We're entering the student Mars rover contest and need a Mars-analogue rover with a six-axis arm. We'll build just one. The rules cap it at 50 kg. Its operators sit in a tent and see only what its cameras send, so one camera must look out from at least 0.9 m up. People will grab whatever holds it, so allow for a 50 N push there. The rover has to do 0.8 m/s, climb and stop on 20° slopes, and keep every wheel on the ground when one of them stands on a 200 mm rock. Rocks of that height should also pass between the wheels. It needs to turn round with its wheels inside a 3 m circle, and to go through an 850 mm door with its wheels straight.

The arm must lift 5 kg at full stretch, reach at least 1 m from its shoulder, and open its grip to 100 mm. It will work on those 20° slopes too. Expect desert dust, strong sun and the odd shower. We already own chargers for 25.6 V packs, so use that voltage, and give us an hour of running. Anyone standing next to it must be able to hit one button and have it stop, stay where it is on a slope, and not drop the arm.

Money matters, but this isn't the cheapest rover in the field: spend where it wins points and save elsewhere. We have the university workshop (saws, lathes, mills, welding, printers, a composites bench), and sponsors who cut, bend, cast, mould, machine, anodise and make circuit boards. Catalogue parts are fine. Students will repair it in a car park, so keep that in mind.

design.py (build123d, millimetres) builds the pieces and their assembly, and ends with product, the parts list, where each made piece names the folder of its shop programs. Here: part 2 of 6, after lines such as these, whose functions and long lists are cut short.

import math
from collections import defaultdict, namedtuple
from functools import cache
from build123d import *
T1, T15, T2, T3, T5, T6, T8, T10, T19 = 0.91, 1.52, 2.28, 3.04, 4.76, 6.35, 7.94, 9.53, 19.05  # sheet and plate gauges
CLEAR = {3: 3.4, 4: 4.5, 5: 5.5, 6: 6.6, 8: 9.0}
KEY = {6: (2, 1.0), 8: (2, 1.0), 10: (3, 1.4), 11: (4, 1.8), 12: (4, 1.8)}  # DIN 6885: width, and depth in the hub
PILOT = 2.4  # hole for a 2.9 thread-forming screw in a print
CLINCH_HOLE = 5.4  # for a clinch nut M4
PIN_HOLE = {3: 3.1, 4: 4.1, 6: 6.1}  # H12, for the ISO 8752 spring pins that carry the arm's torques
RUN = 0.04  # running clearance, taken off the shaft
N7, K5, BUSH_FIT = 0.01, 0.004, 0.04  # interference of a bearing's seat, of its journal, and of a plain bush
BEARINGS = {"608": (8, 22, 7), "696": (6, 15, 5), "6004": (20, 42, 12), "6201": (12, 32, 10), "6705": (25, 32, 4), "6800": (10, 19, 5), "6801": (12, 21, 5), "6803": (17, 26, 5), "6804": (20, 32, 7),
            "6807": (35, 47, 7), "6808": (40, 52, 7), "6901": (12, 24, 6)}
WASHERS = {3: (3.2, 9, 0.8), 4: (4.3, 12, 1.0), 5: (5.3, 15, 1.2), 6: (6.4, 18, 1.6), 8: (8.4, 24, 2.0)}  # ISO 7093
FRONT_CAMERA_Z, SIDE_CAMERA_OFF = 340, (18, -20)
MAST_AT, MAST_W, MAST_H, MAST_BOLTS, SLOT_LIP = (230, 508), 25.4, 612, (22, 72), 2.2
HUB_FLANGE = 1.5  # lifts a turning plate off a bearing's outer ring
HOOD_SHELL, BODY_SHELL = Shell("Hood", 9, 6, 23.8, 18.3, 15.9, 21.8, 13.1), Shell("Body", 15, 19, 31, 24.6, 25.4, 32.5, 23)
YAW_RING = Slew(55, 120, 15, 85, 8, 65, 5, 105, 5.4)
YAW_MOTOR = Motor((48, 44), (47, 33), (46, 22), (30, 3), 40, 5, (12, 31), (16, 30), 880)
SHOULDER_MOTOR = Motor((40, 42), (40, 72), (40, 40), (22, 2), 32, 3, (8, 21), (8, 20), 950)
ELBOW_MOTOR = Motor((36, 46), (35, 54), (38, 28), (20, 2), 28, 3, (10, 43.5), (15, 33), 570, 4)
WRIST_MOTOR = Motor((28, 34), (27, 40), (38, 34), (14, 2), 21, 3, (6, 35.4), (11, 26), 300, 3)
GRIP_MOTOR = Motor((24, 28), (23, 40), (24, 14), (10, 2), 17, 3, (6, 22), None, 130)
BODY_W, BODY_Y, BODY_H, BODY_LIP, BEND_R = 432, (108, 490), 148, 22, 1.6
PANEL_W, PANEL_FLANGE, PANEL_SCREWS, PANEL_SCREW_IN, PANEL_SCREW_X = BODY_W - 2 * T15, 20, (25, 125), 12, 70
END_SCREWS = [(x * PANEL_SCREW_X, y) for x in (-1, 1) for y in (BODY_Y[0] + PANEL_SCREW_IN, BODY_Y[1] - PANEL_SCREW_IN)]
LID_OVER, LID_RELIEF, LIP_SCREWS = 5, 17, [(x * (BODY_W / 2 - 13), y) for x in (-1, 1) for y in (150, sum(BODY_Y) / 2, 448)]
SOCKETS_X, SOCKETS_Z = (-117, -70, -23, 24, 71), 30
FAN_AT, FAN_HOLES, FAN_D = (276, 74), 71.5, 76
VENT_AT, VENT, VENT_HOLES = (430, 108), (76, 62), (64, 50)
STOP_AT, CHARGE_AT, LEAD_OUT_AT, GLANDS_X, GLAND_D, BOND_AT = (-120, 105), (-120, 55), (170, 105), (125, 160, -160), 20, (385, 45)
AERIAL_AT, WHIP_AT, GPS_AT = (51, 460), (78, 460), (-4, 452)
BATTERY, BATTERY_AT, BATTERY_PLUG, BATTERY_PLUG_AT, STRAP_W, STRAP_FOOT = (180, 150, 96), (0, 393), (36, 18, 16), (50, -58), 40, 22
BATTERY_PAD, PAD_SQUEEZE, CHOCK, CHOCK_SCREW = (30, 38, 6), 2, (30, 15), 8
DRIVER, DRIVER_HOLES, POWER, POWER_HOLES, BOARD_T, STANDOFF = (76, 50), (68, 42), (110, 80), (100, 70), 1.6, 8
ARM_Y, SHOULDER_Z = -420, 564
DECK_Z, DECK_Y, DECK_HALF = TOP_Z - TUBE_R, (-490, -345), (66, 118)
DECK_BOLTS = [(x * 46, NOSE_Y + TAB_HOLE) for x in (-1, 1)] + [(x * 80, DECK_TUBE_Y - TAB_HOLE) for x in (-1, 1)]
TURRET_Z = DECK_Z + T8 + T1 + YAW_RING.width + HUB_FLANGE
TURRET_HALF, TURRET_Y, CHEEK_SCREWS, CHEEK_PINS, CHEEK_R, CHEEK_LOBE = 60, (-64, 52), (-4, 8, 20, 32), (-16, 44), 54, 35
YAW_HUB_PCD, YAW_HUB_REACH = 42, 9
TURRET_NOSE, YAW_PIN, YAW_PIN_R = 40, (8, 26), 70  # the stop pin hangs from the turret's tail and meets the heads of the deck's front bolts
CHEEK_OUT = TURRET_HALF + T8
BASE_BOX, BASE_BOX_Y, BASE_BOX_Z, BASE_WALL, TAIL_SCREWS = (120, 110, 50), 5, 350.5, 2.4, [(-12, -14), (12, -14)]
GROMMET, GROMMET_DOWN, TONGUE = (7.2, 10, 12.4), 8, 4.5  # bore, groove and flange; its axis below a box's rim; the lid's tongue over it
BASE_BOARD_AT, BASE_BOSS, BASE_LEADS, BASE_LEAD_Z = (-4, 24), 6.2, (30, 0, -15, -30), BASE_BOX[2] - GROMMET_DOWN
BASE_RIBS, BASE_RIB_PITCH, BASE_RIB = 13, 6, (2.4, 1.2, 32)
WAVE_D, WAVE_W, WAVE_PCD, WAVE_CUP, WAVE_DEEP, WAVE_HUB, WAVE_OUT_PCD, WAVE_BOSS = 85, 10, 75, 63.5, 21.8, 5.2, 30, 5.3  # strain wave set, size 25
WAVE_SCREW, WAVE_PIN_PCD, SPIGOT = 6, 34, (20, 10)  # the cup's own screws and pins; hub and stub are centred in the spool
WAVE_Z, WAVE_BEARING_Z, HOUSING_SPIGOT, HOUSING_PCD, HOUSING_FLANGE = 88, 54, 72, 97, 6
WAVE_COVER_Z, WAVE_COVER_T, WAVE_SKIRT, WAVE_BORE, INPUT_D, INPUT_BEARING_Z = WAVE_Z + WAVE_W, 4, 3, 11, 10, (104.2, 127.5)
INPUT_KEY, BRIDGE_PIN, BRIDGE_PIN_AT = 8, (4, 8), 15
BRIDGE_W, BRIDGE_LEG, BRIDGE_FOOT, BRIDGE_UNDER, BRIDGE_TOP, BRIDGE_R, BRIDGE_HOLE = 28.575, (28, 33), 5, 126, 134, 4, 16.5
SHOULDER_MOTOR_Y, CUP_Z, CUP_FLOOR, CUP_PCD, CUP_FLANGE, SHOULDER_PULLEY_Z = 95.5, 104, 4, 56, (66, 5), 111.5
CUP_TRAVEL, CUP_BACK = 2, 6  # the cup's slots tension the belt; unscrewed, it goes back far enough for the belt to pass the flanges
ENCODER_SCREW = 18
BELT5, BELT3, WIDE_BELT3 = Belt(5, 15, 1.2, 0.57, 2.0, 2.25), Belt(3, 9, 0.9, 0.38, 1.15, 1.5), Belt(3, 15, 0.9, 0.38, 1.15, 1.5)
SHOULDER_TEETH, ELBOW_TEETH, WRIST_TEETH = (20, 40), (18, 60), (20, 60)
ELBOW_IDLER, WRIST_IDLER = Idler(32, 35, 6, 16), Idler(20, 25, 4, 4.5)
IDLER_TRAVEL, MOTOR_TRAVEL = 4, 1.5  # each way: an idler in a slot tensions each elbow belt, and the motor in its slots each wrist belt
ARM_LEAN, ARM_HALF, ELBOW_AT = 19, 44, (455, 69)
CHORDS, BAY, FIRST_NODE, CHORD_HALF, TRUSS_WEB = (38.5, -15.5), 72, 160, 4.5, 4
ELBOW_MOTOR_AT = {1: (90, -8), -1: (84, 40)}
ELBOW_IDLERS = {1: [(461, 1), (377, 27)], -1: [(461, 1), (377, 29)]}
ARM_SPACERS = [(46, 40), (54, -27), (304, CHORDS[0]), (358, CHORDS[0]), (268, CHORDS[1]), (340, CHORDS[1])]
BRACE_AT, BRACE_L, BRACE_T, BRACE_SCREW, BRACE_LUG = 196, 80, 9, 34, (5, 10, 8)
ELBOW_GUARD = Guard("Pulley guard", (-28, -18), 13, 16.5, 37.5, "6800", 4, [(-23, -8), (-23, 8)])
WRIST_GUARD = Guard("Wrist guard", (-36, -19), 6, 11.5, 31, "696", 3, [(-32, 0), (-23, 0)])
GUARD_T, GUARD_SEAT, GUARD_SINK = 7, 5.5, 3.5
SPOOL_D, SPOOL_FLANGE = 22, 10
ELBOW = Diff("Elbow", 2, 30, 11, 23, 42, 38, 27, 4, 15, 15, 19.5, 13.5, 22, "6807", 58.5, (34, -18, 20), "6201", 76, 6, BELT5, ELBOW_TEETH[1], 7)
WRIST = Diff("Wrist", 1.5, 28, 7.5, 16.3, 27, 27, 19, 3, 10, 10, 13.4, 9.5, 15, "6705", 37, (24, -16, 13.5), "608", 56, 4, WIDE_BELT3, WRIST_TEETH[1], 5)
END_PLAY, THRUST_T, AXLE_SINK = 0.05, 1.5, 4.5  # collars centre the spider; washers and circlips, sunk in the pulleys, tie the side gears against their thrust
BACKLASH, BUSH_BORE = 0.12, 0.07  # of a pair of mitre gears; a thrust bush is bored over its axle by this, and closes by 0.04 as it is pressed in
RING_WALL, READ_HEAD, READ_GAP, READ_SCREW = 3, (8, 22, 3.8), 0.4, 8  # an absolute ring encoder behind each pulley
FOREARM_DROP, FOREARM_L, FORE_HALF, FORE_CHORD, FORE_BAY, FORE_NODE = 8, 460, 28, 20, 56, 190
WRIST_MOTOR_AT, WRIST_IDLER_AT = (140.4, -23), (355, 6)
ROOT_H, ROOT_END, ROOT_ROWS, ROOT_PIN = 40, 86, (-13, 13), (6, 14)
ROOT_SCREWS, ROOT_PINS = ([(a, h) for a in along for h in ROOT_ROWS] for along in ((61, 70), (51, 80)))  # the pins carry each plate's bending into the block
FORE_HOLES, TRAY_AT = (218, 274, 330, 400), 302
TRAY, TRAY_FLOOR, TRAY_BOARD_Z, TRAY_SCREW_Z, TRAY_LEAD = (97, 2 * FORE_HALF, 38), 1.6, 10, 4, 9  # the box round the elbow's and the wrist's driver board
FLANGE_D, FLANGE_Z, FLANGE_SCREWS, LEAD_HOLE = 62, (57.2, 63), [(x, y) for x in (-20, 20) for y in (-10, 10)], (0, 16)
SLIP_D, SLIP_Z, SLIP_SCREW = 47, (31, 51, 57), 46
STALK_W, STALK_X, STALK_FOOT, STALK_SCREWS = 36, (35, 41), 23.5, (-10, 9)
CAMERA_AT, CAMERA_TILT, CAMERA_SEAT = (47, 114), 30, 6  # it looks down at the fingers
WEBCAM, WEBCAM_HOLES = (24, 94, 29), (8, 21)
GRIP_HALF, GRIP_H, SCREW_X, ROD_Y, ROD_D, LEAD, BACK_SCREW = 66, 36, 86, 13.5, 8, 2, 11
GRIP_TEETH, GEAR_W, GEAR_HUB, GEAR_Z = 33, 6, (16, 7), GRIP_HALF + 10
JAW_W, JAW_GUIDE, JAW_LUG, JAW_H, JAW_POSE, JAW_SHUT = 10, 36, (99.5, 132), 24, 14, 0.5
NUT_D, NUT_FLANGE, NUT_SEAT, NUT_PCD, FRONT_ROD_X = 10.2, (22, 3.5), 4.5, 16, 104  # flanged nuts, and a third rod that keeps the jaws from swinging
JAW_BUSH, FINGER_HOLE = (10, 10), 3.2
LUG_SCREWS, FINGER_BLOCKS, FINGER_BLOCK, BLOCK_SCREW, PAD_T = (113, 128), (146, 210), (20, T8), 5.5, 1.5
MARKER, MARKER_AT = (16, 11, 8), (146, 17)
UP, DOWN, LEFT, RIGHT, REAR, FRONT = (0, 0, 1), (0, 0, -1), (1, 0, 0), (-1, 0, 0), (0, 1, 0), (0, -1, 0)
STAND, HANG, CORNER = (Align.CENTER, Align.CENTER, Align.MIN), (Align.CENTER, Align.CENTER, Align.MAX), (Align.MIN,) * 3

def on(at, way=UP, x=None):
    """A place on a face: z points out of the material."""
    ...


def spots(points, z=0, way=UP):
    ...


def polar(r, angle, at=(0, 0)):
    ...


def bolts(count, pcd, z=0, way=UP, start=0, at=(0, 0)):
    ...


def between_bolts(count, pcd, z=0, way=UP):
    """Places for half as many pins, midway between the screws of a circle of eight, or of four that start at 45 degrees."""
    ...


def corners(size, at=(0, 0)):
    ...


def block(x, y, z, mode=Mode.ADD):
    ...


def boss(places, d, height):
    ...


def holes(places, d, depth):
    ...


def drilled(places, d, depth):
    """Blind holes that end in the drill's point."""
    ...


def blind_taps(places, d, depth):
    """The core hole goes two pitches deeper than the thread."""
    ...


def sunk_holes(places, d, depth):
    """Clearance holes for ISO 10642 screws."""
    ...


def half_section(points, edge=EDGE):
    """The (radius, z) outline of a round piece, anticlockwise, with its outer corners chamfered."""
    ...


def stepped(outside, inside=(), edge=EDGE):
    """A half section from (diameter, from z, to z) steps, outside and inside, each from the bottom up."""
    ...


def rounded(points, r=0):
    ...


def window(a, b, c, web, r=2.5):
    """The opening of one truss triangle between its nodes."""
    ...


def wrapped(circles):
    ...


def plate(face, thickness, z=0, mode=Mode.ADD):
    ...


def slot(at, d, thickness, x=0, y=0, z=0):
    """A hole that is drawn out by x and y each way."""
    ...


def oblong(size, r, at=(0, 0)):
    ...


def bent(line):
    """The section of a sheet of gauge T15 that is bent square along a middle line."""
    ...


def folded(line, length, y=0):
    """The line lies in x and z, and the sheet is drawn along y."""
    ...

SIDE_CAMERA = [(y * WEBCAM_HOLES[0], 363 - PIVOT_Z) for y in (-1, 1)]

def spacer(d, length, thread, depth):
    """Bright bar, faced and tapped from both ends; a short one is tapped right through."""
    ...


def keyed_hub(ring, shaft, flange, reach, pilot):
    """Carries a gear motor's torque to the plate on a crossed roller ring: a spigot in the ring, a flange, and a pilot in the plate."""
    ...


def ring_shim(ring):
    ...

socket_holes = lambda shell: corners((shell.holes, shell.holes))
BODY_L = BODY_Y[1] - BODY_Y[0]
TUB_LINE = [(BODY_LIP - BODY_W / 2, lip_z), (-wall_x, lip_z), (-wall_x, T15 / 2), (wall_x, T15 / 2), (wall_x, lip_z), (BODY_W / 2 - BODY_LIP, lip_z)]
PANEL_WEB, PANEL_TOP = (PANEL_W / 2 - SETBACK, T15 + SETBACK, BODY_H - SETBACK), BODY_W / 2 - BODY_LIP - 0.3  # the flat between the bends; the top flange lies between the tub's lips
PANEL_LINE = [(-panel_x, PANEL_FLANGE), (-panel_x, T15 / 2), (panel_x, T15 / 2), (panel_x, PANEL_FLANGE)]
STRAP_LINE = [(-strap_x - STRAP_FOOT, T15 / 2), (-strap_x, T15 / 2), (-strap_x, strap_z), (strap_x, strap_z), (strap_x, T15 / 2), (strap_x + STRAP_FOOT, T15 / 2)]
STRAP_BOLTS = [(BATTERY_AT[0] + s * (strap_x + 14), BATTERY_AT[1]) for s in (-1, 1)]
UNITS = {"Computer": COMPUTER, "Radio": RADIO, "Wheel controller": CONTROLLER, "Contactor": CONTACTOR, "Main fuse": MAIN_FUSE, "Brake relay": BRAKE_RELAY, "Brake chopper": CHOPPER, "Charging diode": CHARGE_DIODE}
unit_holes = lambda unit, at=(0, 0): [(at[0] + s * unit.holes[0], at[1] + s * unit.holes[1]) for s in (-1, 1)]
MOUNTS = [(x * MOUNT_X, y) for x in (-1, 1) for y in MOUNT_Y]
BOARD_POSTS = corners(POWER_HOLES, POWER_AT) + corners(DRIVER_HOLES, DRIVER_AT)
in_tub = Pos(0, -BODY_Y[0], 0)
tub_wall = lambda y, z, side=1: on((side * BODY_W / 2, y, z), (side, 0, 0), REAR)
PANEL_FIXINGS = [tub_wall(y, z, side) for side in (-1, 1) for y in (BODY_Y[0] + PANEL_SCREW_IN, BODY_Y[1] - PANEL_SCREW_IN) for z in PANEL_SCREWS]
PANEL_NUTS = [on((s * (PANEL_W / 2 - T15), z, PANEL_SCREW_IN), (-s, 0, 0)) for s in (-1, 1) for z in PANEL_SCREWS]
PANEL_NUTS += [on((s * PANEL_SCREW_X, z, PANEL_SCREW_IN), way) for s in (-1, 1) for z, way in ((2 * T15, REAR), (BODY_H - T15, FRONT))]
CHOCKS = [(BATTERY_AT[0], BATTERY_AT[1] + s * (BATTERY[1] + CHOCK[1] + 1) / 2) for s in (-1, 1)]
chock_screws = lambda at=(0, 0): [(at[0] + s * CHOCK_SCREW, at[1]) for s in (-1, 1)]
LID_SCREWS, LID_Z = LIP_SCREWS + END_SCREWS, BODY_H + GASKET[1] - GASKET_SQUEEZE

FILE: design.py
def make_tub():
    floor = lambda points: [in_tub * p for p in spots(points, T15)]
    fan, vent = in_tub * tub_wall(*FAN_AT), in_tub * tub_wall(*VENT_AT)
    with BuildPart() as tub:
        folded(TUB_LINE, BODY_L)
        holes(floor(MOUNTS), CLEAR[6], T15)
        holes(floor(STRAP_BOLTS), CLINCH_HOLE, T15)
        holes(floor([p for unit in UNITS.values() for at in unit.at for p in unit_holes(unit, at)]), CLEAR[4], T15)
        holes(floor(BOARD_POSTS), 4.2, T15)  # clinch standoffs M3
        holes(floor(END_SCREWS + [p for at in CHOCKS for p in chock_screws(at)]), CLEAR[4], T15)
        holes([in_tub * p for p in spots(LIP_SCREWS, BODY_H)], CLINCH_HOLE, T15)
        holes([in_tub * p for p in (*PANEL_FIXINGS, tub_wall(*BOND_AT))], CLEAR[4], T15)
        holes([fan], FAN_D, T15)
        holes([fan * p for p in spots(corners((FAN_HOLES, FAN_HOLES)))], CLEAR[4], T15)  # 80 mm fan
        holes([vent * p for p in spots(corners(VENT_HOLES))], CLINCH_HOLE, T15)
        holes([vent * Pos(x, y) for x in (-16, 0, 16) for y in (-8, 8)], 13, T15)
    return tub.part


def panel_ears():
    """They close the wall under the tub's lips, a relief away from the top flange."""
    half, _, top = PANEL_WEB
    return [[(s * (PANEL_TOP + 2), top), (s * half, top), (s * half, top + BEND_R - 0.2), (s * (PANEL_TOP + 2), top + BEND_R - 0.2)] for s in (-1, 1)]


def body_panel(openings, floor_holes=()):
    """An end wall, flanged all round; each opening is (x, height above the tub's underside, diameter)."""
    half, y0, y1 = PANEL_WEB
    with BuildPart() as panel:
        folded(PANEL_LINE, y1 - y0, y0)
        for y, width in ((1.5 * T15, half), (BODY_H - T15 / 2, PANEL_TOP)):
            extrude(Plane.YZ * bent([(y, PANEL_FLANGE), (y, T15 / 2), (BODY_H / 2, T15 / 2)]), width, both=True)
        for ear in panel_ears():
            plate(rounded(ear), T15)
        holes(PANEL_NUTS, CLINCH_HOLE, T15)
        for x, z in floor_holes:
            holes([on((x, 2 * T15, z), REAR)], CLEAR[4], T15)
        for x, z, d in openings:
            holes(spots([(x, z)], T15), d, T15)
    return panel.part


def make_front_panel():
    return body_panel([(-x, SOCKETS_Z, BODY_SHELL.cut_out) for x in SOCKETS_X] + [(-x - u, SOCKETS_Z + v, CLEAR[3]) for x in SOCKETS_X for u, v in socket_holes(BODY_SHELL)]
                      + [(-x, SOCKETS_Z, GLAND_D + 0.3) for x in GLANDS_X])


def make_rear_panel():
    openings = [(*STOP_AT, 22.3), (*CHARGE_AT, 16.2), (*LEAD_OUT_AT, GLAND_D + 0.3)]  # 22 mm stop button, GX16 charging socket and M20 gland
    return body_panel(openings, [(x, BODY_Y[1] - y) for x, y in chock_screws(CHOCKS[1])])


def make_lid():
    x, y0, y1 = BODY_W / 2 + LID_OVER, BODY_Y[0] - LID_OVER, BODY_Y[1] + LID_OVER
    with BuildPart() as lid:
        plate(rounded([(-x, y0), (x, y0), (x, y1, LID_RELIEF), (-x, y1)], 4), T15)  # the wide corner leaves room to sway beside the mast
        holes(spots(LID_SCREWS, T15), CLEAR[4], T15)
        holes(spots([AERIAL_AT, WHIP_AT, GPS_AT], T15), 12.2, T15)
    return lid.part


def make_battery_chock():
    with BuildPart() as chock:
        plate(oblong(CHOCK, 2), T10)
        holes(spots(chock_screws(), T10), 4, T10)
    return chock.part


def make_battery_strap():
    with BuildPart() as strap:
        folded(STRAP_LINE, STRAP_W)
        holes(spots([(x - BATTERY_AT[0], STRAP_W / 2) for x, _ in STRAP_BOLTS], T15), CLEAR[4], T15)
    return strap.part


def make_vent_hood():
    with BuildPart() as hood:
        plate(oblong(VENT, 5), 3)
        plate(oblong((54, 42), 5), 9)
        block((-24.5, 24.5), (-VENT[1], 18), (0, 6.5), Mode.SUBTRACT)  # open downward
        holes(spots(corners(VENT_HOLES), 3), CLEAR[4], 3)
    return hood.part


def bare_board(size, pattern):
    with BuildPart() as board:
        plate(oblong(size, 2), BOARD_T)
        holes(spots(corners(pattern), BOARD_T), 3.2, BOARD_T)
    return board.part


def make_power_board():
    return bare_board(POWER, POWER_HOLES)


def make_driver_board():
    return bare_board(DRIVER, DRIVER_HOLES)


def mast_outline():
    """One inch T-slot profile."""
    w = MAST_W / 2
    slot = [(w, -w), (w, -3.2), (w - SLOT_LIP, -3.2), (w - SLOT_LIP, -7), (w - 4, -7), (4.6, -3), (4.6, 3), (w - 4, 7), (w - SLOT_LIP, 7), (w - SLOT_LIP, 3.2), (w, 3.2)]
    return [tuple(Vector(p).rotate(Axis.Z, a))[:2] for a in (0, 90, 180, 270) for p in slot]


def make_mast():
    with BuildPart() as mast:
        plate(rounded(mast_outline()), MAST_H)
        blind_taps([on((0, 0, MAST_H))], 5, 14)
    return mast.part


MAST_CAMERA, MAST_CAMERA_BACK = (24, 66, 28), 22  # diameter, length, and its axis above the mast's end
MAST_CAMERA_SCREW = (0, -14, MAST_CAMERA[2] + MAST_CAMERA[0] / 2 + 4)


def make_mast_head():
    d, _, h = MAST_CAMERA
    with BuildPart() as head:
        plate(oblong((MAST_W + 5.6, MAST_W + 5.6), 3), 55 + h, -55)
        boss([on((0, (MAST_W + 5.6) / 2, h), FRONT)], d + 9.2, MAST_W + 16)
        plate(oblong((MAST_W + 0.5, MAST_W + 0.5), 0), 55, -55, Mode.SUBTRACT)
        holes([on((0, 40, h), REAR)], d + 0.4, 80)
        holes(spots([(0, 0)], 2 * h), 9.4, 2 * h - 6)
        holes(spots([(0, 0)], 6), CLEAR[5], 6)
        holes([on(MAST_CAMERA_SCREW, DOWN)], 7, 2)
        holes([on(MAST_CAMERA_SCREW)], 3.6, 6)
    return head.part


CAMERA_BLOCK, CAMERA_TONGUE = 20, 8  # behind the camera
TONGUE_HOLES = [(x + SIDE_CAMERA_OFF[0], SIDE_CAMERA_OFF[1]) for x, _ in SIDE_CAMERA]


def make_camera_block():
    """Its tongue reaches down past the bottom rail."""
    first, second = ((x, 0, 6.5) for x, _ in SIDE_CAMERA)
    with BuildPart() as pad:
        plate(wrapped([first, second]), CAMERA_BLOCK)
        plate(wrapped([first, *((*at, 6.5) for at in TONGUE_HOLES), second]), CAMERA_TONGUE, CAMERA_BLOCK - CAMERA_TONGUE)
        holes(spots([first[:2], second[:2]], 0, DOWN), PILOT, 10)
        holes(spots(TONGUE_HOLES, CAMERA_BLOCK), CLEAR[3], CAMERA_TONGUE)
    return pad.part


# ======== arm base ========
def make_deck():
    with BuildPart() as deck:
        plate(rounded([(s * w, y - ARM_Y) for s, k in ((-1, 0), (1, 0), (1, 1), (-1, 1)) for w, y in [(DECK_HALF[k], DECK_Y[k])]], 5), T8)
        holes(spots([(0, 0)], T8), YAW_MOTOR.boss[0] + 0.2, T8)
        holes(bolts(4, YAW_MOTOR.pcd, T8, start=45), CLEAR[5], T8)
        holes(bolts(YAW_RING.count, YAW_RING.outer_pcd, T8), 5, T8)
        holes(spots([(x, y - ARM_Y) for x, y in DECK_BOLTS], T8), CLEAR[6], T8)
        for s in (-1, 1):
            plate(rounded([(s * 68, -8), (s * 78, -8), (s * 98, 52), (s * 56, 52)], 4), T8, mode=Mode.SUBTRACT)
    return deck.part


def make_yaw_shim():
    return ring_shim(YAW_RING)


def make_yaw_hub():
    with BuildPart() as hub:
        add(keyed_hub(YAW_RING, YAW_MOTOR.shaft[0], 76, YAW_HUB_REACH, 24))
        holes(bolts(8, YAW_HUB_PCD, HUB_FLANGE, start=22.5), 4, HUB_FLANGE + YAW_HUB_REACH)
    return hub.part


def turret_outline():
    (y0, y1), w, tail = TURRET_Y, TURRET_HALF, YAW_PIN_R + 10
    return rounded([(-w, y0, TURRET_NOSE), (w, y0, TURRET_NOSE), (w, y1), (20, y1, 8), (7, tail, 8), (-7, tail, 8), (-20, y1, 8), (-w, y1)])


def make_turret_plate():
    with BuildPart() as turret:
        plate(turret_outline(), T10)
        holes(spots([(0, 0)], T10), 24.2, T10)
        holes(bolts(YAW_RING.count, YAW_RING.inner_pcd, T10), CLEAR[5], T10)
        holes(bolts(8, YAW_HUB_PCD, T10, start=22.5), CLEAR[4], T10)
        holes(spots([(0, YAW_PIN_R)], T10), YAW_PIN[0], T10)
        blind_taps([on((s * TURRET_HALF, y, T10 / 2), (s, 0, 0)) for s in (-1, 1) for y in CHEEK_SCREWS], 5, 14)
        drilled([on((s * TURRET_HALF, y, T10 / 2), (s, 0, 0)) for s in (-1, 1) for y in CHEEK_PINS], 5, 14)
    return turret.part


CHEEK_FOOT = TURRET_Z - SHOULDER_Z
CHEEK_HOLES, CHEEK_PIN_HOLES = ([(y, CHEEK_FOOT + T10 / 2) for y in row] for row in (CHEEK_SCREWS, CHEEK_PINS))


def cheek_blank():
    plate(wrapped([(0, 0, CHEEK_R), (-20, CHEEK_FOOT + 4, 4), (48, CHEEK_FOOT + 4, 4), (SHOULDER_MOTOR_Y, 0, CHEEK_LOBE), (60, 48, -20)]), T8)
    holes(spots(CHEEK_HOLES, T8), CLEAR[5], T8)
    holes(spots(CHEEK_PIN_HOLES, T8), 5, T8)  # dowels, reamed in one set-up with the bore


CUP_SCREWS = [polar(CUP_PCD / 2, angle) for angle in (60, 120, 240, 300)]
HOUSING_BORE = HOUSING_SPIGOT + RUN / 2


def make_left_cheek():
    with BuildPart() as cheek:
        cheek_blank()
        holes(spots([(0, 0)], T8), HOUSING_BORE, T8)
        holes(bolts(6, HOUSING_PCD, T8), 4, T8)
        slot((SHOULDER_MOTOR_Y + (CUP_TRAVEL - CUP_BACK) / 2, 0), SHOULDER_MOTOR.head[0] + 1, T8, (CUP_TRAVEL + CUP_BACK) / 2)
        holes(spots([(SHOULDER_MOTOR_Y + x, y) for x, y in CUP_SCREWS], T8), 3, T8)
    return cheek.part


def make_right_cheek():
    _, od, w = BEARINGS["6803"]
    with BuildPart() as cheek:
        cheek_blank()
        holes(spots([(0, 0)], T8), od - 4, T8)
        holes(spots([(0, 0)], T8), od - N7, w)
        holes(spots([(s * ENCODER_SCREW, 0) for s in (-1, 1)], T8), 3, T8)
        holes(spots([(SHOULDER_MOTOR_Y, 0)], T8), SHOULDER_MOTOR.head[0] + 2, T8)
        for start in (25, 115, 190):  # kidney windows
            with BuildSketch(mode=Mode.PRIVATE) as kidney:
                SlotArc(CenterArc((0, 0), 36, start, 45), 20)
            extrude(kidney.sketch, T8, dir=UP, mode=Mode.SUBTRACT)
    return cheek.part


def make_wave_housing():
    z0, seat, flange = WAVE_BEARING_Z - 1, WAVE_BEARING_Z + 7, CHEEK_OUT + HOUSING_FLANGE
    with BuildPart() as housing:
        revolve(stepped([(HOUSING_SPIGOT, z0, CHEEK_OUT), (HOUSING_PCD + 8, CHEEK_OUT, flange), (WAVE_D + 4, flange, WAVE_Z + 2)],
                        [(52 - N7, z0, seat), (48.5, seat, seat + 3), (WAVE_CUP + 1.5, seat + 3, WAVE_Z), (WAVE_D + RUN / 2, WAVE_Z, WAVE_Z + 2)]), Axis.Z)
        holes(bolts(6, HOUSING_PCD, flange), CLEAR[4], HOUSING_FLANGE)
        blind_taps(bolts(12, WAVE_PCD, WAVE_Z), 4, 13)
    return housing.part


def output_pattern(side, z, depth, way=UP, tapped=False):
    """Screws and pins on the shoulder's axis: the flexspline's on the left, smaller screws and thicker pins on the right."""
    thread, pin, pcd = (WAVE_SCREW, 3, WAVE_PIN_PCD) if side > 0 else (4, 4, WAVE_OUT_PCD)
    holes(bolts(8, WAVE_OUT_PCD, z, way), thread if tapped else CLEAR[thread], depth)
    holes(between_bolts(8, pcd, z, way), PIN_HOLE[pin], depth)


def make_output_hub():
    z0, end, (d, length) = ARM_HALF + T6, WAVE_Z - WAVE_DEEP, SPIGOT
    with BuildPart() as hub:
        revolve(stepped([(d - RUN / 2, z0 - length, z0), (44, z0, WAVE_BEARING_Z), (40 + K5, WAVE_BEARING_Z, end), (d - RUN / 2, end, end + 4)], [(12, z0 - length, end + 4)]), Axis.Z)
        output_pattern(1, end, end - z0)
    return hub.part


def make_wave_cover():
    """Its skirt is centred on the circular spline, and two dowels carry that centre on to the bridge."""
    z0, skirt, seat = WAVE_COVER_Z, WAVE_COVER_Z - WAVE_SKIRT, INPUT_BEARING_Z[0]
    with BuildPart() as cover:
        revolve(stepped([(WAVE_D + 4, skirt, z0 + WAVE_COVER_T), (54, z0 + WAVE_COVER_T, seat + 6.3)],
                        [(WAVE_D + RUN / 2, skirt, z0), (WAVE_CUP + 1.5, z0, z0 + 1), (30, z0 + 1, seat), (21 - N7, seat, seat + 5), (18, seat + 5, seat + 6.3)]), Axis.Z)
        holes(bolts(12, WAVE_PCD, z0 + WAVE_COVER_T), CLEAR[4], WAVE_COVER_T)
        holes(bolts(2, WAVE_PCD, z0 + WAVE_COVER_T, start=90 + BRIDGE_PIN_AT), BRIDGE_PIN[0], WAVE_COVER_T)
    return cover.part


def pulley_width(belt):
    return belt.width + 1 + 2 * belt.flange


INPUT_KEYS = (WAVE_COVER_Z + WAVE_HUB - INPUT_KEY / 2 - 0.5, SHOULDER_PULLEY_Z + INPUT_KEY / 2 + 1)
KEY_FLOOR = WAVE_BORE / 2 - 2.5  # DIN 6885
INPUT_START, INPUT_END = WAVE_Z - 0.1, INPUT_BEARING_Z[1] + BEARINGS["6800"][2] + 0.1  # both end washers seat on the shaft, so no torque reaches their screws


def key_place(z):
    return on((-KEY_FLOOR, 0, z), RIGHT, UP)


def key_outline():
    return oblong((INPUT_KEY, KEY[WAVE_BORE][0]), KEY[WAVE_BORE][0] / 2)


def make_input_shaft():
    collar, seat, neck = WAVE_COVER_Z + WAVE_HUB, WAVE_BORE - RUN / 2, SHOULDER_PULLEY_Z + pulley_width(BELT3)
    with BuildPart() as shaft:
        revolve(stepped([(seat, INPUT_START, collar), (15, collar, INPUT_BEARING_Z[0]), (12 + K5, INPUT_BEARING_Z[0], SHOULDER_PULLEY_Z), (seat, SHOULDER_PULLEY_Z, neck), (INPUT_D - RUN / 2, neck, INPUT_END)], edge=0.3), Axis.Z)
        blind_taps([on((0, 0, INPUT_START), DOWN), on((0, 0, INPUT_END))], 5, 8)
        for z in INPUT_KEYS:
            extrude(key_place(z) * key_outline(), WAVE_BORE / 2, dir=RIGHT, mode=Mode.SUBTRACT)
    return shaft.part


def make_input_bridge():
    z0, (a, b), under, end = WAVE_COVER_Z + WAVE_COVER_T, BRIDGE_LEG, BRIDGE_UNDER, WAVE_PCD / 2 + 6
    half = [(a, under), (a, z0), (end, z0), (end, z0 + BRIDGE_FOOT), (b, z0 + BRIDGE_FOOT), (b, BRIDGE_TOP, BRIDGE_R)]
    with BuildPart() as bridge:
        extrude(Plane.XZ.offset(BRIDGE_W / 2) * rounded(half + [(-p[0], *p[1:]) for p in half[::-1]]), BRIDGE_W, dir=REAR)
        holes(spots([(0, 0)], BRIDGE_TOP), BEARINGS["6800"][1] - N7, BRIDGE_TOP - INPUT_BEARING_Z[1])
        holes(spots([(0, 0)], BRIDGE_TOP), BRIDGE_HOLE, BRIDGE_TOP - under)
        holes(bolts(2, WAVE_PCD, z0 + BRIDGE_FOOT), CLEAR[4], BRIDGE_FOOT)
        holes(bolts(2, WAVE_PCD, z0 + BRIDGE_FOOT, start=BRIDGE_PIN_AT), BRIDGE_PIN[0], BRIDGE_FOOT)
    return bridge.part


def make_motor_cup():
    m, end, (flange, t) = SHOULDER_MOTOR, CUP_Z + CUP_FLOOR, CUP_FLANGE
    with BuildPart() as cup:
        revolve(stepped([(flange, CHEEK_OUT, CHEEK_OUT + t), (48, CHEEK_OUT + t, end)], [(m.head[0] + 1, CHEEK_OUT, CUP_Z), (m.boss[0] + 0.1, CUP_Z, end)]), Axis.Z)
        for at in CUP_SCREWS:
            slot(at, CLEAR[3], t, CUP_TRAVEL, z=CHEEK_OUT)
        holes(bolts(4, m.pcd, end, start=45), CLEAR[3], CUP_FLOOR)
    return cup.part


def make_shoulder_stub():
    z0, (d, length) = ARM_HALF + T6, SPIGOT
    with BuildPart() as stub:
        revolve(stepped([(d - RUN / 2, z0 - length, z0), (40, z0, z0 + 3), (20, z0 + 3, TURRET_HALF), (17 + K5, TURRET_HALF, TURRET_HALF + 5), (8, TURRET_HALF + 5, CHEEK_OUT + 9)]), Axis.Z)
        output_pattern(-1, z0 + 3, 3)
    return stub.part


YAW_TAIL = DECK_Z - sum(length for _, length in YAW_MOTOR[:3]) - BASE_BOX_Z
BASE_POSTS = corners((BASE_BOX[0] - 10, BASE_BOX[1] - 10), (0, BASE_BOX_Y))
BASE_GROMMETS = [on((x, BASE_BOX_Y + BASE_BOX[1] / 2, BASE_LEAD_Z), REAR, RIGHT) for x in BASE_LEADS]


def box_room(size, floor, at=(0, 0)):
    """Hollows a printed box, and leaves a post in each corner."""
    l, w, h = size
    for room in ((l - 2 * BASE_WALL, w - 18), (l - 18, w - 2 * BASE_WALL)):
        plate(oblong(room, 1, at), h, floor, Mode.SUBTRACT)


def grommet_notches(places):
    """Open to the top, so the leads go in with their plugs on."""
    holes(places, GROMMET[1], BASE_WALL)
    with Locations(*places):
        Box(GROMMET[1], GROMMET_DOWN, BASE_WALL, align=(Align.CENTER, Align.MIN, Align.MAX), mode=Mode.SUBTRACT)


def lid_tongues(places, rim):
    """They shut the notches over the grommets."""
    under = [Pos(0, 0, -rim) * p for p in places]
    with Locations(*[p * Pos(0, GROMMET_DOWN) for p in under]):
        Box(GROMMET[1] - 0.5, TONGUE, BASE_WALL, align=(Align.CENTER, Align.MAX, Align.MAX))
    holes(under, GROMMET[1], BASE_WALL)


def make_base_box():
    """Hangs on the yaw motor's tail by two posts, and holds the base's driver board."""
    w, l, h = BASE_BOX
    with BuildPart() as box:
        plate(oblong((w, l), 6, (0, BASE_BOX_Y)), h)
        chamfer(box.edges().group_by(Axis.Z)[0], 1.5)
        box_room(BASE_BOX, BASE_WALL, (0, BASE_BOX_Y))
        boss(spots(TAIL_SCREWS, 2), 10, YAW_TAIL - 2)
        boss(spots(corners(DRIVER_HOLES, BASE_BOARD_AT), BASE_WALL), 7, BASE_BOSS)
        holes(spots(TAIL_SCREWS, YAW_TAIL), CLEAR[3], YAW_TAIL)
        holes(spots(BASE_POSTS, h) + spots(corners(DRIVER_HOLES, BASE_BOARD_AT), BASE_WALL + BASE_BOSS), PILOT, BASE_BOSS + BASE_WALL)
        grommet_notches(BASE_GROMMETS)
        with Locations(on((0, BASE_BOX_Y - l / 2, h / 2), FRONT, LEFT)), GridLocations(BASE_RIB_PITCH, 0, BASE_RIBS, 1):
            Box(BASE_RIB[0], BASE_RIB[2], BASE_RIB[1], align=STAND)
    return box.part


def lid_half(side):
    """The lid closes round the motor in two halves, once the plugs are in; the rear one's tongues shut the grommets' notches."""
    with BuildPart() as lid:
        plate(oblong(BASE_BOX[:2], 6, (0, BASE_BOX_Y)), BASE_WALL)
        chamfer(lid.edges().group_by(Axis.Z)[-1], 1.5)
        holes(spots([(0, 0)], BASE_WALL), YAW_MOTOR.can[0] + 0.8, BASE_WALL)
        holes(spots(BASE_POSTS, BASE_WALL), CLEAR[3], BASE_WALL)
        lid_tongues(BASE_GROMMETS, BASE_BOX[2])
        split(bisect_by=Plane((0, side * 0.15, 0), z_dir=(0, side, 0)), keep=Keep.TOP)
    return lid.part


def make_base_lid():
    return lid_half(1)


def make_base_front_lid():
    return lid_half(-1)


# ======== upper arm ========
def bearing_seat(diff, half, thickness, at, inner=DOWN):
    """Bored from a truss plate's inner face, with a lip against the gear's thrust."""
    _, od, w = BEARINGS[diff.bearing]
    holes(spots([at], thickness), od - 3, thickness)
    holes(spots([at], thickness * (inner == UP), inner), od - N7, diff.back + w - half)
    holes([read_head_place(diff, at) * p for p in spots(READ_SCREWS, thickness)], CLEAR[3], thickness)


def read_head_place(diff, at):
    """Beside the encoder's ring, toward the link's root."""
    return Pos(at[0] - diff.hub / 2 - RING_WALL - READ_GAP - READ_HEAD[0] / 2, at[1])


READ_SCREWS = [(0, -READ_SCREW), (0, READ_SCREW)]

def face_mount(motor, at, thickness):
    holes(spots([at], thickness), motor.boss[0] + 0.2, thickness)
    holes(bolts(4, motor.pcd, thickness, start=45, at=at), CLEAR[motor.thread], thickness)


def upper_arm_plate(side):
    (front, rear), own, other, (fixed, sliding) = CHORDS, ELBOW_MOTOR_AT[side], ELBOW_MOTOR_AT[-side], ELBOW_IDLERS[side]
    nodes = [(FIRST_NODE + BAY * (k - 1) / 2, front if k % 2 else rear) for k in range(7)] + [(FIRST_NODE + 2.8 * BAY, front)]
    with BuildPart() as truss:
        plate(wrapped([(0, 0, 32), (*ARM_SPACERS[1], 9), (*ELBOW_MOTOR_AT[1], 24), (150, rear - CHORD_HALF - 60, -60), (fixed[0], 0, CHORD_HALF - rear), (*ELBOW_AT, 33),
                       (350, front + CHORD_HALF + 60, -60), (166, front + CHORD_HALF + 60, -60), (*ELBOW_MOTOR_AT[-1], 23)]), T6)
        for triangle in [*zip(nodes, nodes[1:], nodes[2:]), ((352, rear), (446, rear), (408, 34)), ((118, 0), (FIRST_NODE - 8, front), (112, 50))]:
            plate(window(*triangle, TRUSS_WEB), T6, mode=Mode.SUBTRACT)
        holes(spots([(0, 0)], T6), SPIGOT[0] + 0.2, T6)
        output_pattern(side, T6, T6)
        face_mount(ELBOW_MOTOR, own, T6)
        holes(spots([other], T6), ELBOW_MOTOR.head[0] + 1, T6)
        holes(spots([(own[0] + x, own[1] + y) for x, y in ELBOW_GUARD.screws], T6), ELBOW_GUARD.thread, T6)
        holes(spots(ARM_SPACERS, T6), CLEAR[4], T6)
        holes(spots([(BRACE_AT + s * BRACE_SCREW, front) for s in (-1, 1)], T6), CLEAR[3], T6)
        holes(spots([fixed], T6), CLEAR[ELBOW_IDLER.thread], T6)
        slot(sliding, CLEAR[ELBOW_IDLER.thread], T6, y=IDLER_TRAVEL)
        bearing_seat(ELBOW, ARM_HALF, T6, ELBOW_AT, DOWN if side > 0 else UP)
    return truss.part


def make_left_upper_plate():
    return upper_arm_plate(1)


def make_right_upper_plate():
    return upper_arm_plate(-1)


def make_shoulder_spool():
    inner, floor = ARM_HALF - SPOOL_FLANGE, ARM_HALF + T6 - SPIGOT[1] - 0.5
    with BuildPart() as spool:
        revolve(stepped([(40, -ARM_HALF, -inner), (SPOOL_D, -inner, inner), (40, inner, ARM_HALF)], [(SPIGOT[0], -ARM_HALF, -floor), (15, -floor, floor), (SPIGOT[0], floor, ARM_HALF)], 0.3), Axis.Z)
        for side in (-1, 1):
            output_pattern(side, side * ARM_HALF, SPOOL_FLANGE, (0, 0, side), True)
    return spool.part


def make_upper_spacer():
    return spacer(7.938, 2 * ARM_HALF, 4, 12)


TRAY_SCREWS = [on((x - TRAY_AT, s * FORE_HALF, TRAY_SCREW_Z), (0, s, 0)) for s in (-1, 1) for x in FORE_HOLES[1:3]]
TRAY_ON_BRACE = Location((0, 0, BRACE_T), -90)
BRACE_LUG_SCREWS = [TRAY_ON_BRACE * p * Pos(0, 0, BRACE_LUG[0]) for p in TRAY_SCREWS]


def make_cross_brace():
    w, l = ARM_HALF - 10, BRACE_L / 2 - 4
    with BuildPart() as brace:
        plate(oblong((2 * ARM_HALF, BRACE_L), 0), BRACE_T)
        for a, b in (((-w, -l), (w, -l)), ((w, -l), (w, l)), ((w, l), (-w, l)), ((-w, l), (-w, -l))):
            plate(window(a, b, (0, 0), 4), BRACE_T, mode=Mode.SUBTRACT)
        for p in BRACE_LUG_SCREWS:  # lugs for the board's box
            x, y, _ = p.position
            plate(oblong(BRACE_LUG[:2], 0, (x - math.copysign(BRACE_LUG[0] / 2, x), y)), BRACE_T + BRACE_LUG[2])
        holes(BRACE_LUG_SCREWS, CLEAR[3], BRACE_LUG[0])
        holes([on((s * ARM_HALF, y * BRACE_SCREW, BRACE_T / 2), (s, 0, 0)) for s in (-1, 1) for y in (-1, 1)], PILOT, 11)
    return brace.part


def pulley_guard(g):
    (x0, x1), seat = g.leg, BEARINGS[g.bearing][1]
    with BuildPart() as guard:
        plate(wrapped([(x0 + 3, g.half - 3, 3), (x0 + 3, 3 - g.half, 3), (0, 0, g.roof)]), GUARD_T, g.height - GUARD_T)
        plate(oblong((x1 - x0, 2 * g.half), 3, ((x0 + x1) / 2, 0)), g.height - GUARD_T)
        holes(spots([(0, 0)], g.height), seat - N7, GUARD_SEAT)
        holes(spots([(0, 0)], g.height), seat - 2.5, GUARD_T)
        holes(spots(g.screws, g.height), CLEAR[g.thread], g.height)
        holes(spots(g.screws, g.height), HEADS[g.thread][0] + 0.5, GUARD_SINK)
    return guard.part


def make_pulley_guard():
    return pulley_guard(ELBOW_GUARD)


def make_wrist_guard():
    return pulley_guard(WRIST_GUARD)


# ======== differentials ========
def side_hub(diff):
    d, _, w = BEARINGS[diff.bearing]
    with BuildPart() as hub:
        revolve(stepped([(d + K5, diff.back, diff.back + w), (diff.hub, diff.back + w, diff.pulley_z)], [(diff.axle + 0.5, diff.back, diff.pulley_z)], 0.3), Axis.Z)
        holes(bolts(4, diff.pcd, diff.pulley_z, start=45), CLEAR[diff.thread], diff.pulley_z - diff.back)
        holes(between_bolts(4, diff.pcd, diff.pulley_z), PIN_HOLE[diff.thread], diff.pulley_z - diff.back)
    return hub.part


def make_elbow_hub():
    return side_hub(ELBOW)


def make_wrist_hub():
    return side_hub(WRIST)


def spider(diff):
    """The cross of a differential: the pitch axle runs through its head, and the next link rolls on its stub."""
    (head, z0, z1), (d, _, w) = diff.head, BEARINGS[diff.tip_bearing]
    end = diff.tip_z + w - 0.1
    with BuildPart() as cross:
        revolve(stepped([(head, z0, z1), (diff.axle + 3, z1, diff.front - 0.1), (diff.axle - RUN, diff.front - 0.1, diff.tip_z), (d + K5, diff.tip_z, end)], edge=0.3), Axis.Z)
        holes([on((head / 2, 0, 0), LEFT)], diff.axle, head)
        for s in (-1, 1):  # flats for the thrust bushes
            block((s * diff.flat, s * head), (-head, head), (z0, z1), Mode.SUBTRACT)
        holes([on((0, head / 2, 0), REAR)], diff.thread + 2, head / 2)  # set screw on the axle
        blind_taps([on((0, 0, end))], diff.tip_thread, 13)
        if diff is WRIST:
            blind_taps([on((0, -head / 2, z), FRONT) for z in STALK_SCREWS], 3, 10)
    return cross.part


def make_elbow_spider():
    return spider(ELBOW)


def make_wrist_spider():
    return spider(WRIST)


def thrust_bush(diff):
    """A side gear runs on it; its collar bears on the spider's flat, and so sets the gear's cone on the roll axis."""
    z0, z1 = diff.flat + END_PLAY, diff.front + diff.bush
    with BuildPart() as bush:
        revolve(stepped([(diff.collar, z0, diff.front), (diff.axle + 2 + BUSH_FIT, diff.front, z1)], [(diff.axle + BUSH_BORE, z0, z1)], 0.2), Axis.Z)
    return bush.part


def make_elbow_thrust_bush():
    return thrust_bush(ELBOW)


def make_wrist_thrust_bush():
    return thrust_bush(WRIST)


# ======== forearm ========
def make_root_block():
    sides = lambda points: [on((s * FORE_HALF, h, a), (s, 0, 0)) for s in (-1, 1) for a, h in points]
    with BuildPart() as root:
        plate(oblong((2 * FORE_HALF, ROOT_H), 2), ROOT_END - ELBOW.back, ELBOW.back)
        holes(spots([(0, 0)], ROOT_END), 20, ROOT_END - ELBOW.back)
        holes(spots([(0, 0)], ROOT_END), BEARINGS[ELBOW.tip_bearing][1] - N7, ROOT_END - ELBOW.tip_z)
        blind_taps(bolts(4, ELBOW.pcd, ELBOW.back, DOWN, 45), 4, 12)
        drilled(between_bolts(4, ELBOW.pcd, ELBOW.back, DOWN), PIN_HOLE[4], 10)
        blind_taps(sides(ROOT_SCREWS), 4, 9)
        drilled(sides(ROOT_PINS), PIN_HOLE[ROOT_PIN[0]], 11)
    return root.part


WRIST_MOTOR_SCREWS = [polar(WRIST_MOTOR.pcd / 2, 45 + 90 * k, WRIST_MOTOR_AT) for k in range(4)]


def make_forearm_plate():
    (a, h), edge, start = WRIST_MOTOR_AT, FORE_CHORD + 4, ELBOW.back + 8
    lower = [(start, 6 - edge, 6), (92, -edge - 40, -40), (a, h, 21), (196, -edge - 40, -40)]
    nodes = [(FORE_NODE + FORE_BAY * k / 2, FORE_CHORD * (-1) ** k) for k in range(10)]
    triangles = [t for t in zip(nodes, nodes[1:], nodes[2:]) if abs(t[1][0] - WRIST_IDLER_AT[0]) > 10]
    with BuildPart() as truss:
        plate(wrapped(lower + [(FOREARM_L, 0, edge)] + [(x, -y, r) for x, y, r in lower[::-1]]), T5)
        for triangle in triangles + [((86, -FORE_CHORD), (129, 0), (86, FORE_CHORD))]:
            plate(window(*triangle, 3.5), T5, mode=Mode.SUBTRACT)
        holes(spots([(WRIST_IDLER_AT[0] + 3, -9)], T5), 12, T5)
        slot((a, h), WRIST_MOTOR.boss[0] + 0.2, T5, MOTOR_TRAVEL)
        for at in WRIST_MOTOR_SCREWS:
            slot(at, CLEAR[WRIST_MOTOR.thread], T5, MOTOR_TRAVEL)
        slot((a, -h), WRIST_MOTOR.head[0] + 1, T5, MOTOR_TRAVEL)
        (far, _), (near, _) = WRIST_GUARD.screws  # the guard slides with the motor
        slot((a - (far + near) / 2, h), CLEAR[WRIST_GUARD.thread], T5, (near - far) / 2 + MOTOR_TRAVEL)
        holes(spots(ROOT_SCREWS, T5), CLEAR[4], T5)
        holes(spots(ROOT_PINS, T5), PIN_HOLE[ROOT_PIN[0]], T5)
        holes(spots([(x, s * FORE_CHORD) for x in FORE_HOLES for s in (-1, 1)], T5), CLEAR[3], T5)
        holes(spots([WRIST_IDLER_AT], T5), WRIST_IDLER.thread, T5)
        bearing_seat(WRIST, FORE_HALF, T5, (FOREARM_L, 0))
    return truss.part


def make_pulley_flange():
    """The outer flange of a wrist motor's pulley. It goes on after the belt, and the guard's bearing keeps it there."""
    belt, face, end = WRIST.belt, WRIST.pulley_z + pulley_width(WRIST.belt), FORE_HALF + T5 + WRIST_GUARD.height - GUARD_SEAT - END_PLAY
    with BuildPart() as flange:
        revolve(stepped([(flange_d(belt, WRIST_TEETH[0]), face - belt.flange, face), (8.5, face, end)], [(WRIST_MOTOR.shaft[0] + 0.1, face - belt.flange, end)], 0.2), Axis.Z)
    return flange.part


def make_forearm_spacer():
    return spacer(6.35, 2 * FORE_HALF, 3, 9)


TRAY_POSTS = corners((TRAY[0] - 10, TRAY[1] - 10))
TRAY_GROMMETS = {(end, side): on((end * TRAY[0] / 2, side * TRAY_LEAD, TRAY[2] - GROMMET_DOWN), (end, 0, 0), (0, end, 0)) for end in (-1, 1) for side in (-1, 1)}


def make_board_tray():
    """Shuts dust and rain out from a driver board; its lid and the leads in its grommets are bedded in silicone."""
    l, w, h = TRAY
    with BuildPart() as tray:
        plate(oblong((l, w), 3), h)
        box_room(TRAY, TRAY_FLOOR)
        for p in TRAY_SCREWS:
            x, y, _ = p.position
            plate(oblong((8, 12), 0, (x, y - math.copysign(6, y))), TRAY_SCREW_Z + 3)
        boss(spots(corners(DRIVER_HOLES)), 7, TRAY_BOARD_Z)
        holes(spots(corners(DRIVER_HOLES), TRAY_BOARD_Z) + spots(TRAY_POSTS, h), PILOT, TRAY_BOARD_Z - TRAY_FLOOR)
        holes(TRAY_SCREWS, PILOT, 10)
        grommet_notches(TRAY_GROMMETS.values())
    return tray.part


def make_board_lid():
    l, w, h = TRAY
    with BuildPart() as lid:
        plate(oblong((l, w), 3), BASE_WALL)
        chamfer(lid.edges().group_by(Axis.Z)[-1], 0.6)
        for s in (-1, 1):  # lips inside the long walls
            plate(oblong((l - 20, 1.6), 0, (0, s * (w / 2 - BASE_WALL - 1.1))), 2.4, -2.4)
        lid_tongues(TRAY_GROMMETS.values(), h)
        holes(spots(TRAY_POSTS, BASE_WALL), CLEAR[3], BASE_WALL)
    return lid.part


# ======== hand: x forward from the wrist, y up, z along the lead screw ========
def make_roll_flange():
    z0, z1 = FLANGE_Z
    with BuildPart() as flange:
        revolve(stepped([(25 - RUN, WRIST.back, z0), (FLANGE_D, z0, z1)], [(WRIST.axle + 2.5, WRIST.back, WRIST.tip_z), (BEARINGS[WRIST.tip_bearing][1] - N7, WRIST.tip_z, z1)], 0.3), Axis.Z)
        blind_taps(bolts(4, WRIST.pcd, WRIST.back, DOWN, 45), 3, 10)
        drilled(between_bolts(4, WRIST.pcd, WRIST.back, DOWN), PIN_HOLE[3], 7)
        holes(spots(FLANGE_SCREWS, z1), 4, z1 - z0)
        holes(spots([LEAD_HOLE], z1), 5.5, z1 - z0)
    return flange.part


STALK_TOP = STALK_FOOT + 12
CAMERA = Location((*CAMERA_AT, 0), -CAMERA_TILT)  # x along its line of sight
CAMERA_SCREWS = [CAMERA * on((CAMERA_SEAT, -WEBCAM_HOLES[1], s * WEBCAM_HOLES[0]), LEFT) for s in (-1, 1)]


def make_camera_stalk():
    (x0, x1), under = STALK_X, -WEBCAM[2] / 2 - 0.5
    at_camera = lambda x, y: tuple((CAMERA * Pos(x, y)).position)[:2]
    brow, top, heel = at_camera(CAMERA_SEAT, under), at_camera(0, under), at_camera(0, -WEBCAM_HOLES[1] - 6)
    knee = (x1, brow[1] - (brow[0] - x1) / math.tan(math.radians(CAMERA_TILT)))
    with BuildPart() as stalk:
        block((-14, 13), (10, STALK_TOP), (-8, 8))
        block((-14, SLIP_SCREW + 4), (STALK_FOOT, STALK_TOP), (-11, 11))
        block((x0 - 18, x1), (STALK_FOOT, STALK_TOP), (-STALK_W / 2, STALK_W / 2))
        plate(rounded([(x0, STALK_FOOT), (x1, STALK_FOOT), knee, (*brow, 1.5), (*top, 1.5), heel, (x0, heel[1] - 8)]), STALK_W, -STALK_W / 2)
        for z in (-STALK_W / 2, STALK_W / 2 - 4):  # ribs
            plate(rounded([(x0 - 18, STALK_TOP), (x0, STALK_TOP), (x0, 72)]), 4, z)
        holes([on((20, 0, 0), LEFT)], WRIST.head[0], 40)  # saddle on the spider
        holes([on((x, STALK_TOP, 0), REAR) for x in (*STALK_SCREWS, SLIP_SCREW)], CLEAR[3], STALK_TOP)
        holes(CAMERA_SCREWS, CLEAR[3], CAMERA_SEAT)
        holes([p * Pos(0, 0, 10) for p in CAMERA_SCREWS], HEADS[3][0] + 0.7, 10)
    return stalk.part


def make_gripper_back():
    with BuildPart() as back:
        plate(oblong((2 * GRIP_HALF, GRIP_H), 0), T6)
        plate(oblong((8, 16), 3.5, (0, GRIP_H / 2 + 4)), T6, mode=Mode.SUBTRACT)  # way for the motor's lead
        holes(spots(FLANGE_SCREWS, T6), CLEAR[4], T6)
        holes(spots([(-40, 0), (0, 0), (40, 0)], T6), 16, T6)
        blind_taps([on((s * GRIP_HALF, y * BACK_SCREW, T6 / 2), (s, 0, 0)) for s in (-1, 1) for y in (-1, 1)], 3, 8)
    return back.part


GRIP_MOTOR_AT = (SCREW_X, -GRIP_TEETH)
SIDE_SCREWS = [(FLANGE_Z[1] + T6 / 2, s * BACK_SCREW) for s in (-1, 1)]
RODS = [(SCREW_X, -ROD_Y), (SCREW_X, ROD_Y), (FRONT_ROD_X, 0)]


def gripper_side(driven):
    x0, x1, h = FLANGE_Z[1] + 3, SCREW_X + 6, ROD_Y + 3
    lower = [(*GRIP_MOTOR_AT, 15), (FRONT_ROD_X + 5, -17, -9)] if driven else [(x1, -h, 4)]
    with BuildPart() as side:
        plate(wrapped([(x0, h + 1, 3), (x0, -h - 1, 3), *lower, (FRONT_ROD_X, 0, 7), (x1, h, 4)]), T6)
        holes(spots([(SCREW_X, 0)], T6), 9, T6)
        holes(spots(SIDE_SCREWS, T6), CLEAR[3], T6)
        sunk_holes(spots(RODS, 0, DOWN) if driven else spots(RODS, T6), 4, T6)
        if driven:
            face_mount(GRIP_MOTOR, GRIP_MOTOR_AT, T6)
    return side.part


def make_motor_side():
    return gripper_side(True)


def make_idle_side():
    return gripper_side(False)


def make_grip_gear():
    """Module 1, 20 degrees, 0.1 of backlash."""
    pitch, base = GRIP_TEETH / 2, GRIP_TEETH / 2 * math.cos(math.radians(20))
    involute = lambda r: math.degrees(math.tan(a := math.acos(min(base / r, 1))) - a)
    flank = [(r, math.degrees((math.pi / 2 - 0.1) / GRIP_TEETH) + involute(pitch) - involute(r)) for r in (pitch - 1.25, pitch - 0.5, pitch + 0.25, pitch + 1)]
    outline = [polar(r, 360 * k / GRIP_TEETH + s * a) for k in range(GRIP_TEETH) for s, row in ((-1, flank), (1, flank[::-1])) for r, a in row]
    with BuildPart() as gear:
        plate(rounded(outline), GEAR_W)
        boss([Pos(0, 0, GEAR_W)], *GEAR_HUB)
        holes([on((0, 0, 0), DOWN)], 6, GEAR_W + GEAR_HUB[1])
        holes([on((GEAR_HUB[0] / 2, 0, GEAR_W + GEAR_HUB[1] / 2), LEFT)], 3, GEAR_HUB[0] / 2)
    return gear.part


def nut_rebate():
    """Open to the back and below; the nut's flange and its screws lie under the jaw's outer face."""
    x1, y1 = SCREW_X + NUT_FLANGE[0] / 2 + 0.5, NUT_D / 2 + 0.9
    return oblong((32, 22), 3.5, (x1 - 16, y1 - 11))


def make_jaw_carriage():
    """Its long guide runs on one rod and a short one on the front rod, so the nut only pushes; the other jaw's guide passes below."""
    r, x0, (x1, x2), h = ROD_Y / 2 - 0.1, SCREW_X - NUT_FLANGE[0] / 2 - 0.5, JAW_LUG, JAW_H / 2
    with BuildPart() as jaw:
        plate(rounded([(x0, -r, 2), (x1 - 2, -r, 3.5), (x1 - 2, -h), (x2, -h), (x2, h), (x1, h, 3.5), (x1, ROD_Y + r, 2), (x0, ROD_Y + r, 2)]), JAW_W)
        plate(oblong((2 * r, 2 * r), 2, (SCREW_X, ROD_Y)), JAW_GUIDE - JAW_W, JAW_W - JAW_GUIDE)
        plate(nut_rebate(), JAW_W, NUT_SEAT, Mode.SUBTRACT)
        holes(spots([(SCREW_X, 0)], NUT_SEAT), NUT_D + 0.3, NUT_SEAT)
        holes(bolts(2, NUT_PCD, NUT_SEAT, at=(SCREW_X, 0)), 3, NUT_SEAT)
        holes(spots(RODS[1:], JAW_W), JAW_BUSH[0], JAW_GUIDE)
        holes([on((x, h, JAW_W / 2), REAR) for x in LUG_SCREWS], FINGER_HOLE, JAW_H)
    return jaw.part


BLOCK_Y = PAD_T - JAW_SHUT + FINGER_BLOCK[1] / 2
FINGER_SCREWS = [(x, JAW_W / 2) for x in LUG_SCREWS] + [(x + s * BLOCK_SCREW, BLOCK_Y) for x in FINGER_BLOCKS for s in (-1, 1)]


def finger_plate(hole):
    x0, tip = JAW_LUG[0] + 4, FINGER_BLOCKS[1] + FINGER_BLOCK[0] / 2
    with BuildPart() as finger:
        plate(rounded([(x0, 0), (162, 0), (171, 5), (187, 5), (194, 0.6), (tip, 0.6), (tip, 10), (190, 13), (162, 18), (154, 24), (138, 24), (131, 20), (112, 24), (x0, 9.5)], 1.5), T3)
        holes(spots([(115, 15), (131, 13)], T3), 7, T3)
        holes(spots(FINGER_SCREWS, T3), hole, T3)
        holes(spots([MARKER_AT], T3), CLEAR[3], T3)
    return finger.part


def make_finger_plate():
    return finger_plate(FINGER_HOLE)


def make_tapped_finger_plate():
    return finger_plate(3)


def make_finger_block():
    with BuildPart() as post:
        plate(oblong((FINGER_BLOCK[0], JAW_H), 0), FINGER_BLOCK[1])
        holes([on((s * BLOCK_SCREW, JAW_H / 2, FINGER_BLOCK[1] / 2), REAR) for s in (-1, 1)], CLEAR[3], JAW_H)
    return post.part


def make_finger_marker():
    with BuildPart() as marker:
        plate(oblong(MARKER[:2], 3), MARKER[2])
        chamfer(marker.edges().group_by(Axis.Z)[-1], 1)
        holes([on((0, 0, 0), DOWN)], PILOT, MARKER[2] - 1)
    return marker.part


def make_finger_pad():
    with BuildPart() as pad:
        plate(oblong((FINGER_BLOCK[0] - 1, JAW_H - 1), 1), PAD_T)
    return pad.part


# ======== bought parts ========
HEADS = {3: (5.5, 2.5, 5.7, 1.65, 2), 4: (7, 3, 7.6, 2.2, 2.5), 5: (8.5, 4, 9.5, 2.75, 3), 6: (10, 5, 10.5, 3.3, 4), 8: (13, 6, 14, 4.4, 5)}  # cap head and key; button head, its height and key
NUTS = {3: (5.5, 4), 4: (7, 5), 5: (8, 6.2), 6: (10, 7), 8: (13, 9.2)}  # across flats, height


def hexagon(af, height, z=0, mode=Mode.ADD):
    plate(rounded([polar(af / math.sqrt(3), 60 * k) for k in range(6)]), height, z, mode)


def screw(d, length, head, key, top):
    with BuildPart() as bolt:
        revolve(half_section([(0, -length), (0.38 * d, -length), (d / 2, 0.12 * d - length), *head, (0, top)], 0), Axis.Z)
        hexagon(key, 0.45 * d, top - 0.45 * d, Mode.SUBTRACT)
    return bolt.part


def make_cap_screw(d, length):
    r = HEADS[d][0] / 2
    return screw(d, length, [(d / 2, 0), (r, 0), (r, 0.9 * d), (r - 0.1 * d, d)], HEADS[d][1], d)


def make_button_screw(d, length):
    r, h = HEADS[d][2] / 2, HEADS[d][3]
    return screw(d, length, [(d / 2, 0), (r, 0), (r, 0.15 * h), (0.8 * r, 0.6 * h), (0.42 * r, h)], HEADS[d][4], h)


def make_countersunk_screw(d, length):
    return screw(d, length, [(d / 2, -0.62 * d), (1.12 * d, 0)], HEADS[d][4], 0)


def make_hex_screw(d, length):
    with BuildPart() as bolt:
        revolve(half_section([(0, -length), (0.38 * d, -length), (d / 2, 0.12 * d - length), (d / 2, 0), (0, 0)], 0), Axis.Z)
        hexagon(NUTS[d][0], 2 * d / 3)
    return bolt.part


def make_set_screw(d, length):
    return screw(d, length, [(d / 2, 0)], d / 2, 0)


def make_tapping_screw(d, length):
    r, h = 0.95 * d, 0.75 * d
    with BuildPart() as bolt:
        revolve(half_section([(0, -length), (0.1 * d, -length), (d / 2, 0.8 * d - length), (d / 2, 0), (r, 0), (r, 0.55 * h), (0.65 * r, h), (0, h)], 0), Axis.Z)
        for x, y in ((0.5 * d, 0.35), (0.35, 0.5 * d)):
            block((-x, x), (-y, y), (0.3 * h, h), Mode.SUBTRACT)
    return bolt.part


def nut(d, af, height, collar=0):
    with BuildPart() as body:
        hexagon(af, height - collar)
        boss([Location()], af - 0.6, height)
        holes(spots([(0, 0)], height), d, height)
    return body.part


def make_lock_nut(d):
    return nut(d, *NUTS[d], 1.8)


def make_jam_nut():
    return nut(6, 10, 3)


def make_panel_nut():
    return nut(12, 15, 3)


def make_gland_nut():
    return nut(GLAND_D, 24, 5)


def make_charging_nut():
    return nut(16, 19, 2.5)


def sleeve(od, bore, length, z=0):
    with BuildPart() as ring:
        revolve(stepped([(od, z, z + length)], [(bore, z, z + length)], 0.2), Axis.Z)
    return ring.part


def make_washer(d):
    return sleeve(WASHERS[d][1], WASHERS[d][0], WASHERS[d][2])


def make_spring_pin(d, length):
    """As it sits in its hole; it is 0.5 larger before it is driven in."""
    with BuildPart() as pin:
        revolve(stepped([(PIN_HOLE[d] + 0.02, -length, 0)], [(0.6 * d, -length, 0)]), Axis.Z)
        block((-0.06 * d, 0.06 * d), (-d, 0), (-length, 0), Mode.SUBTRACT)
    return pin.part


def make_dowel(d, length):
    with BuildPart() as pin:
        revolve(stepped([(d, 0, length)], edge=0.1 * d), Axis.Z)
    return pin.part


def make_key():
    with BuildPart() as key:
        plate(key_outline(), KEY[WAVE_BORE][0])
    return key.part
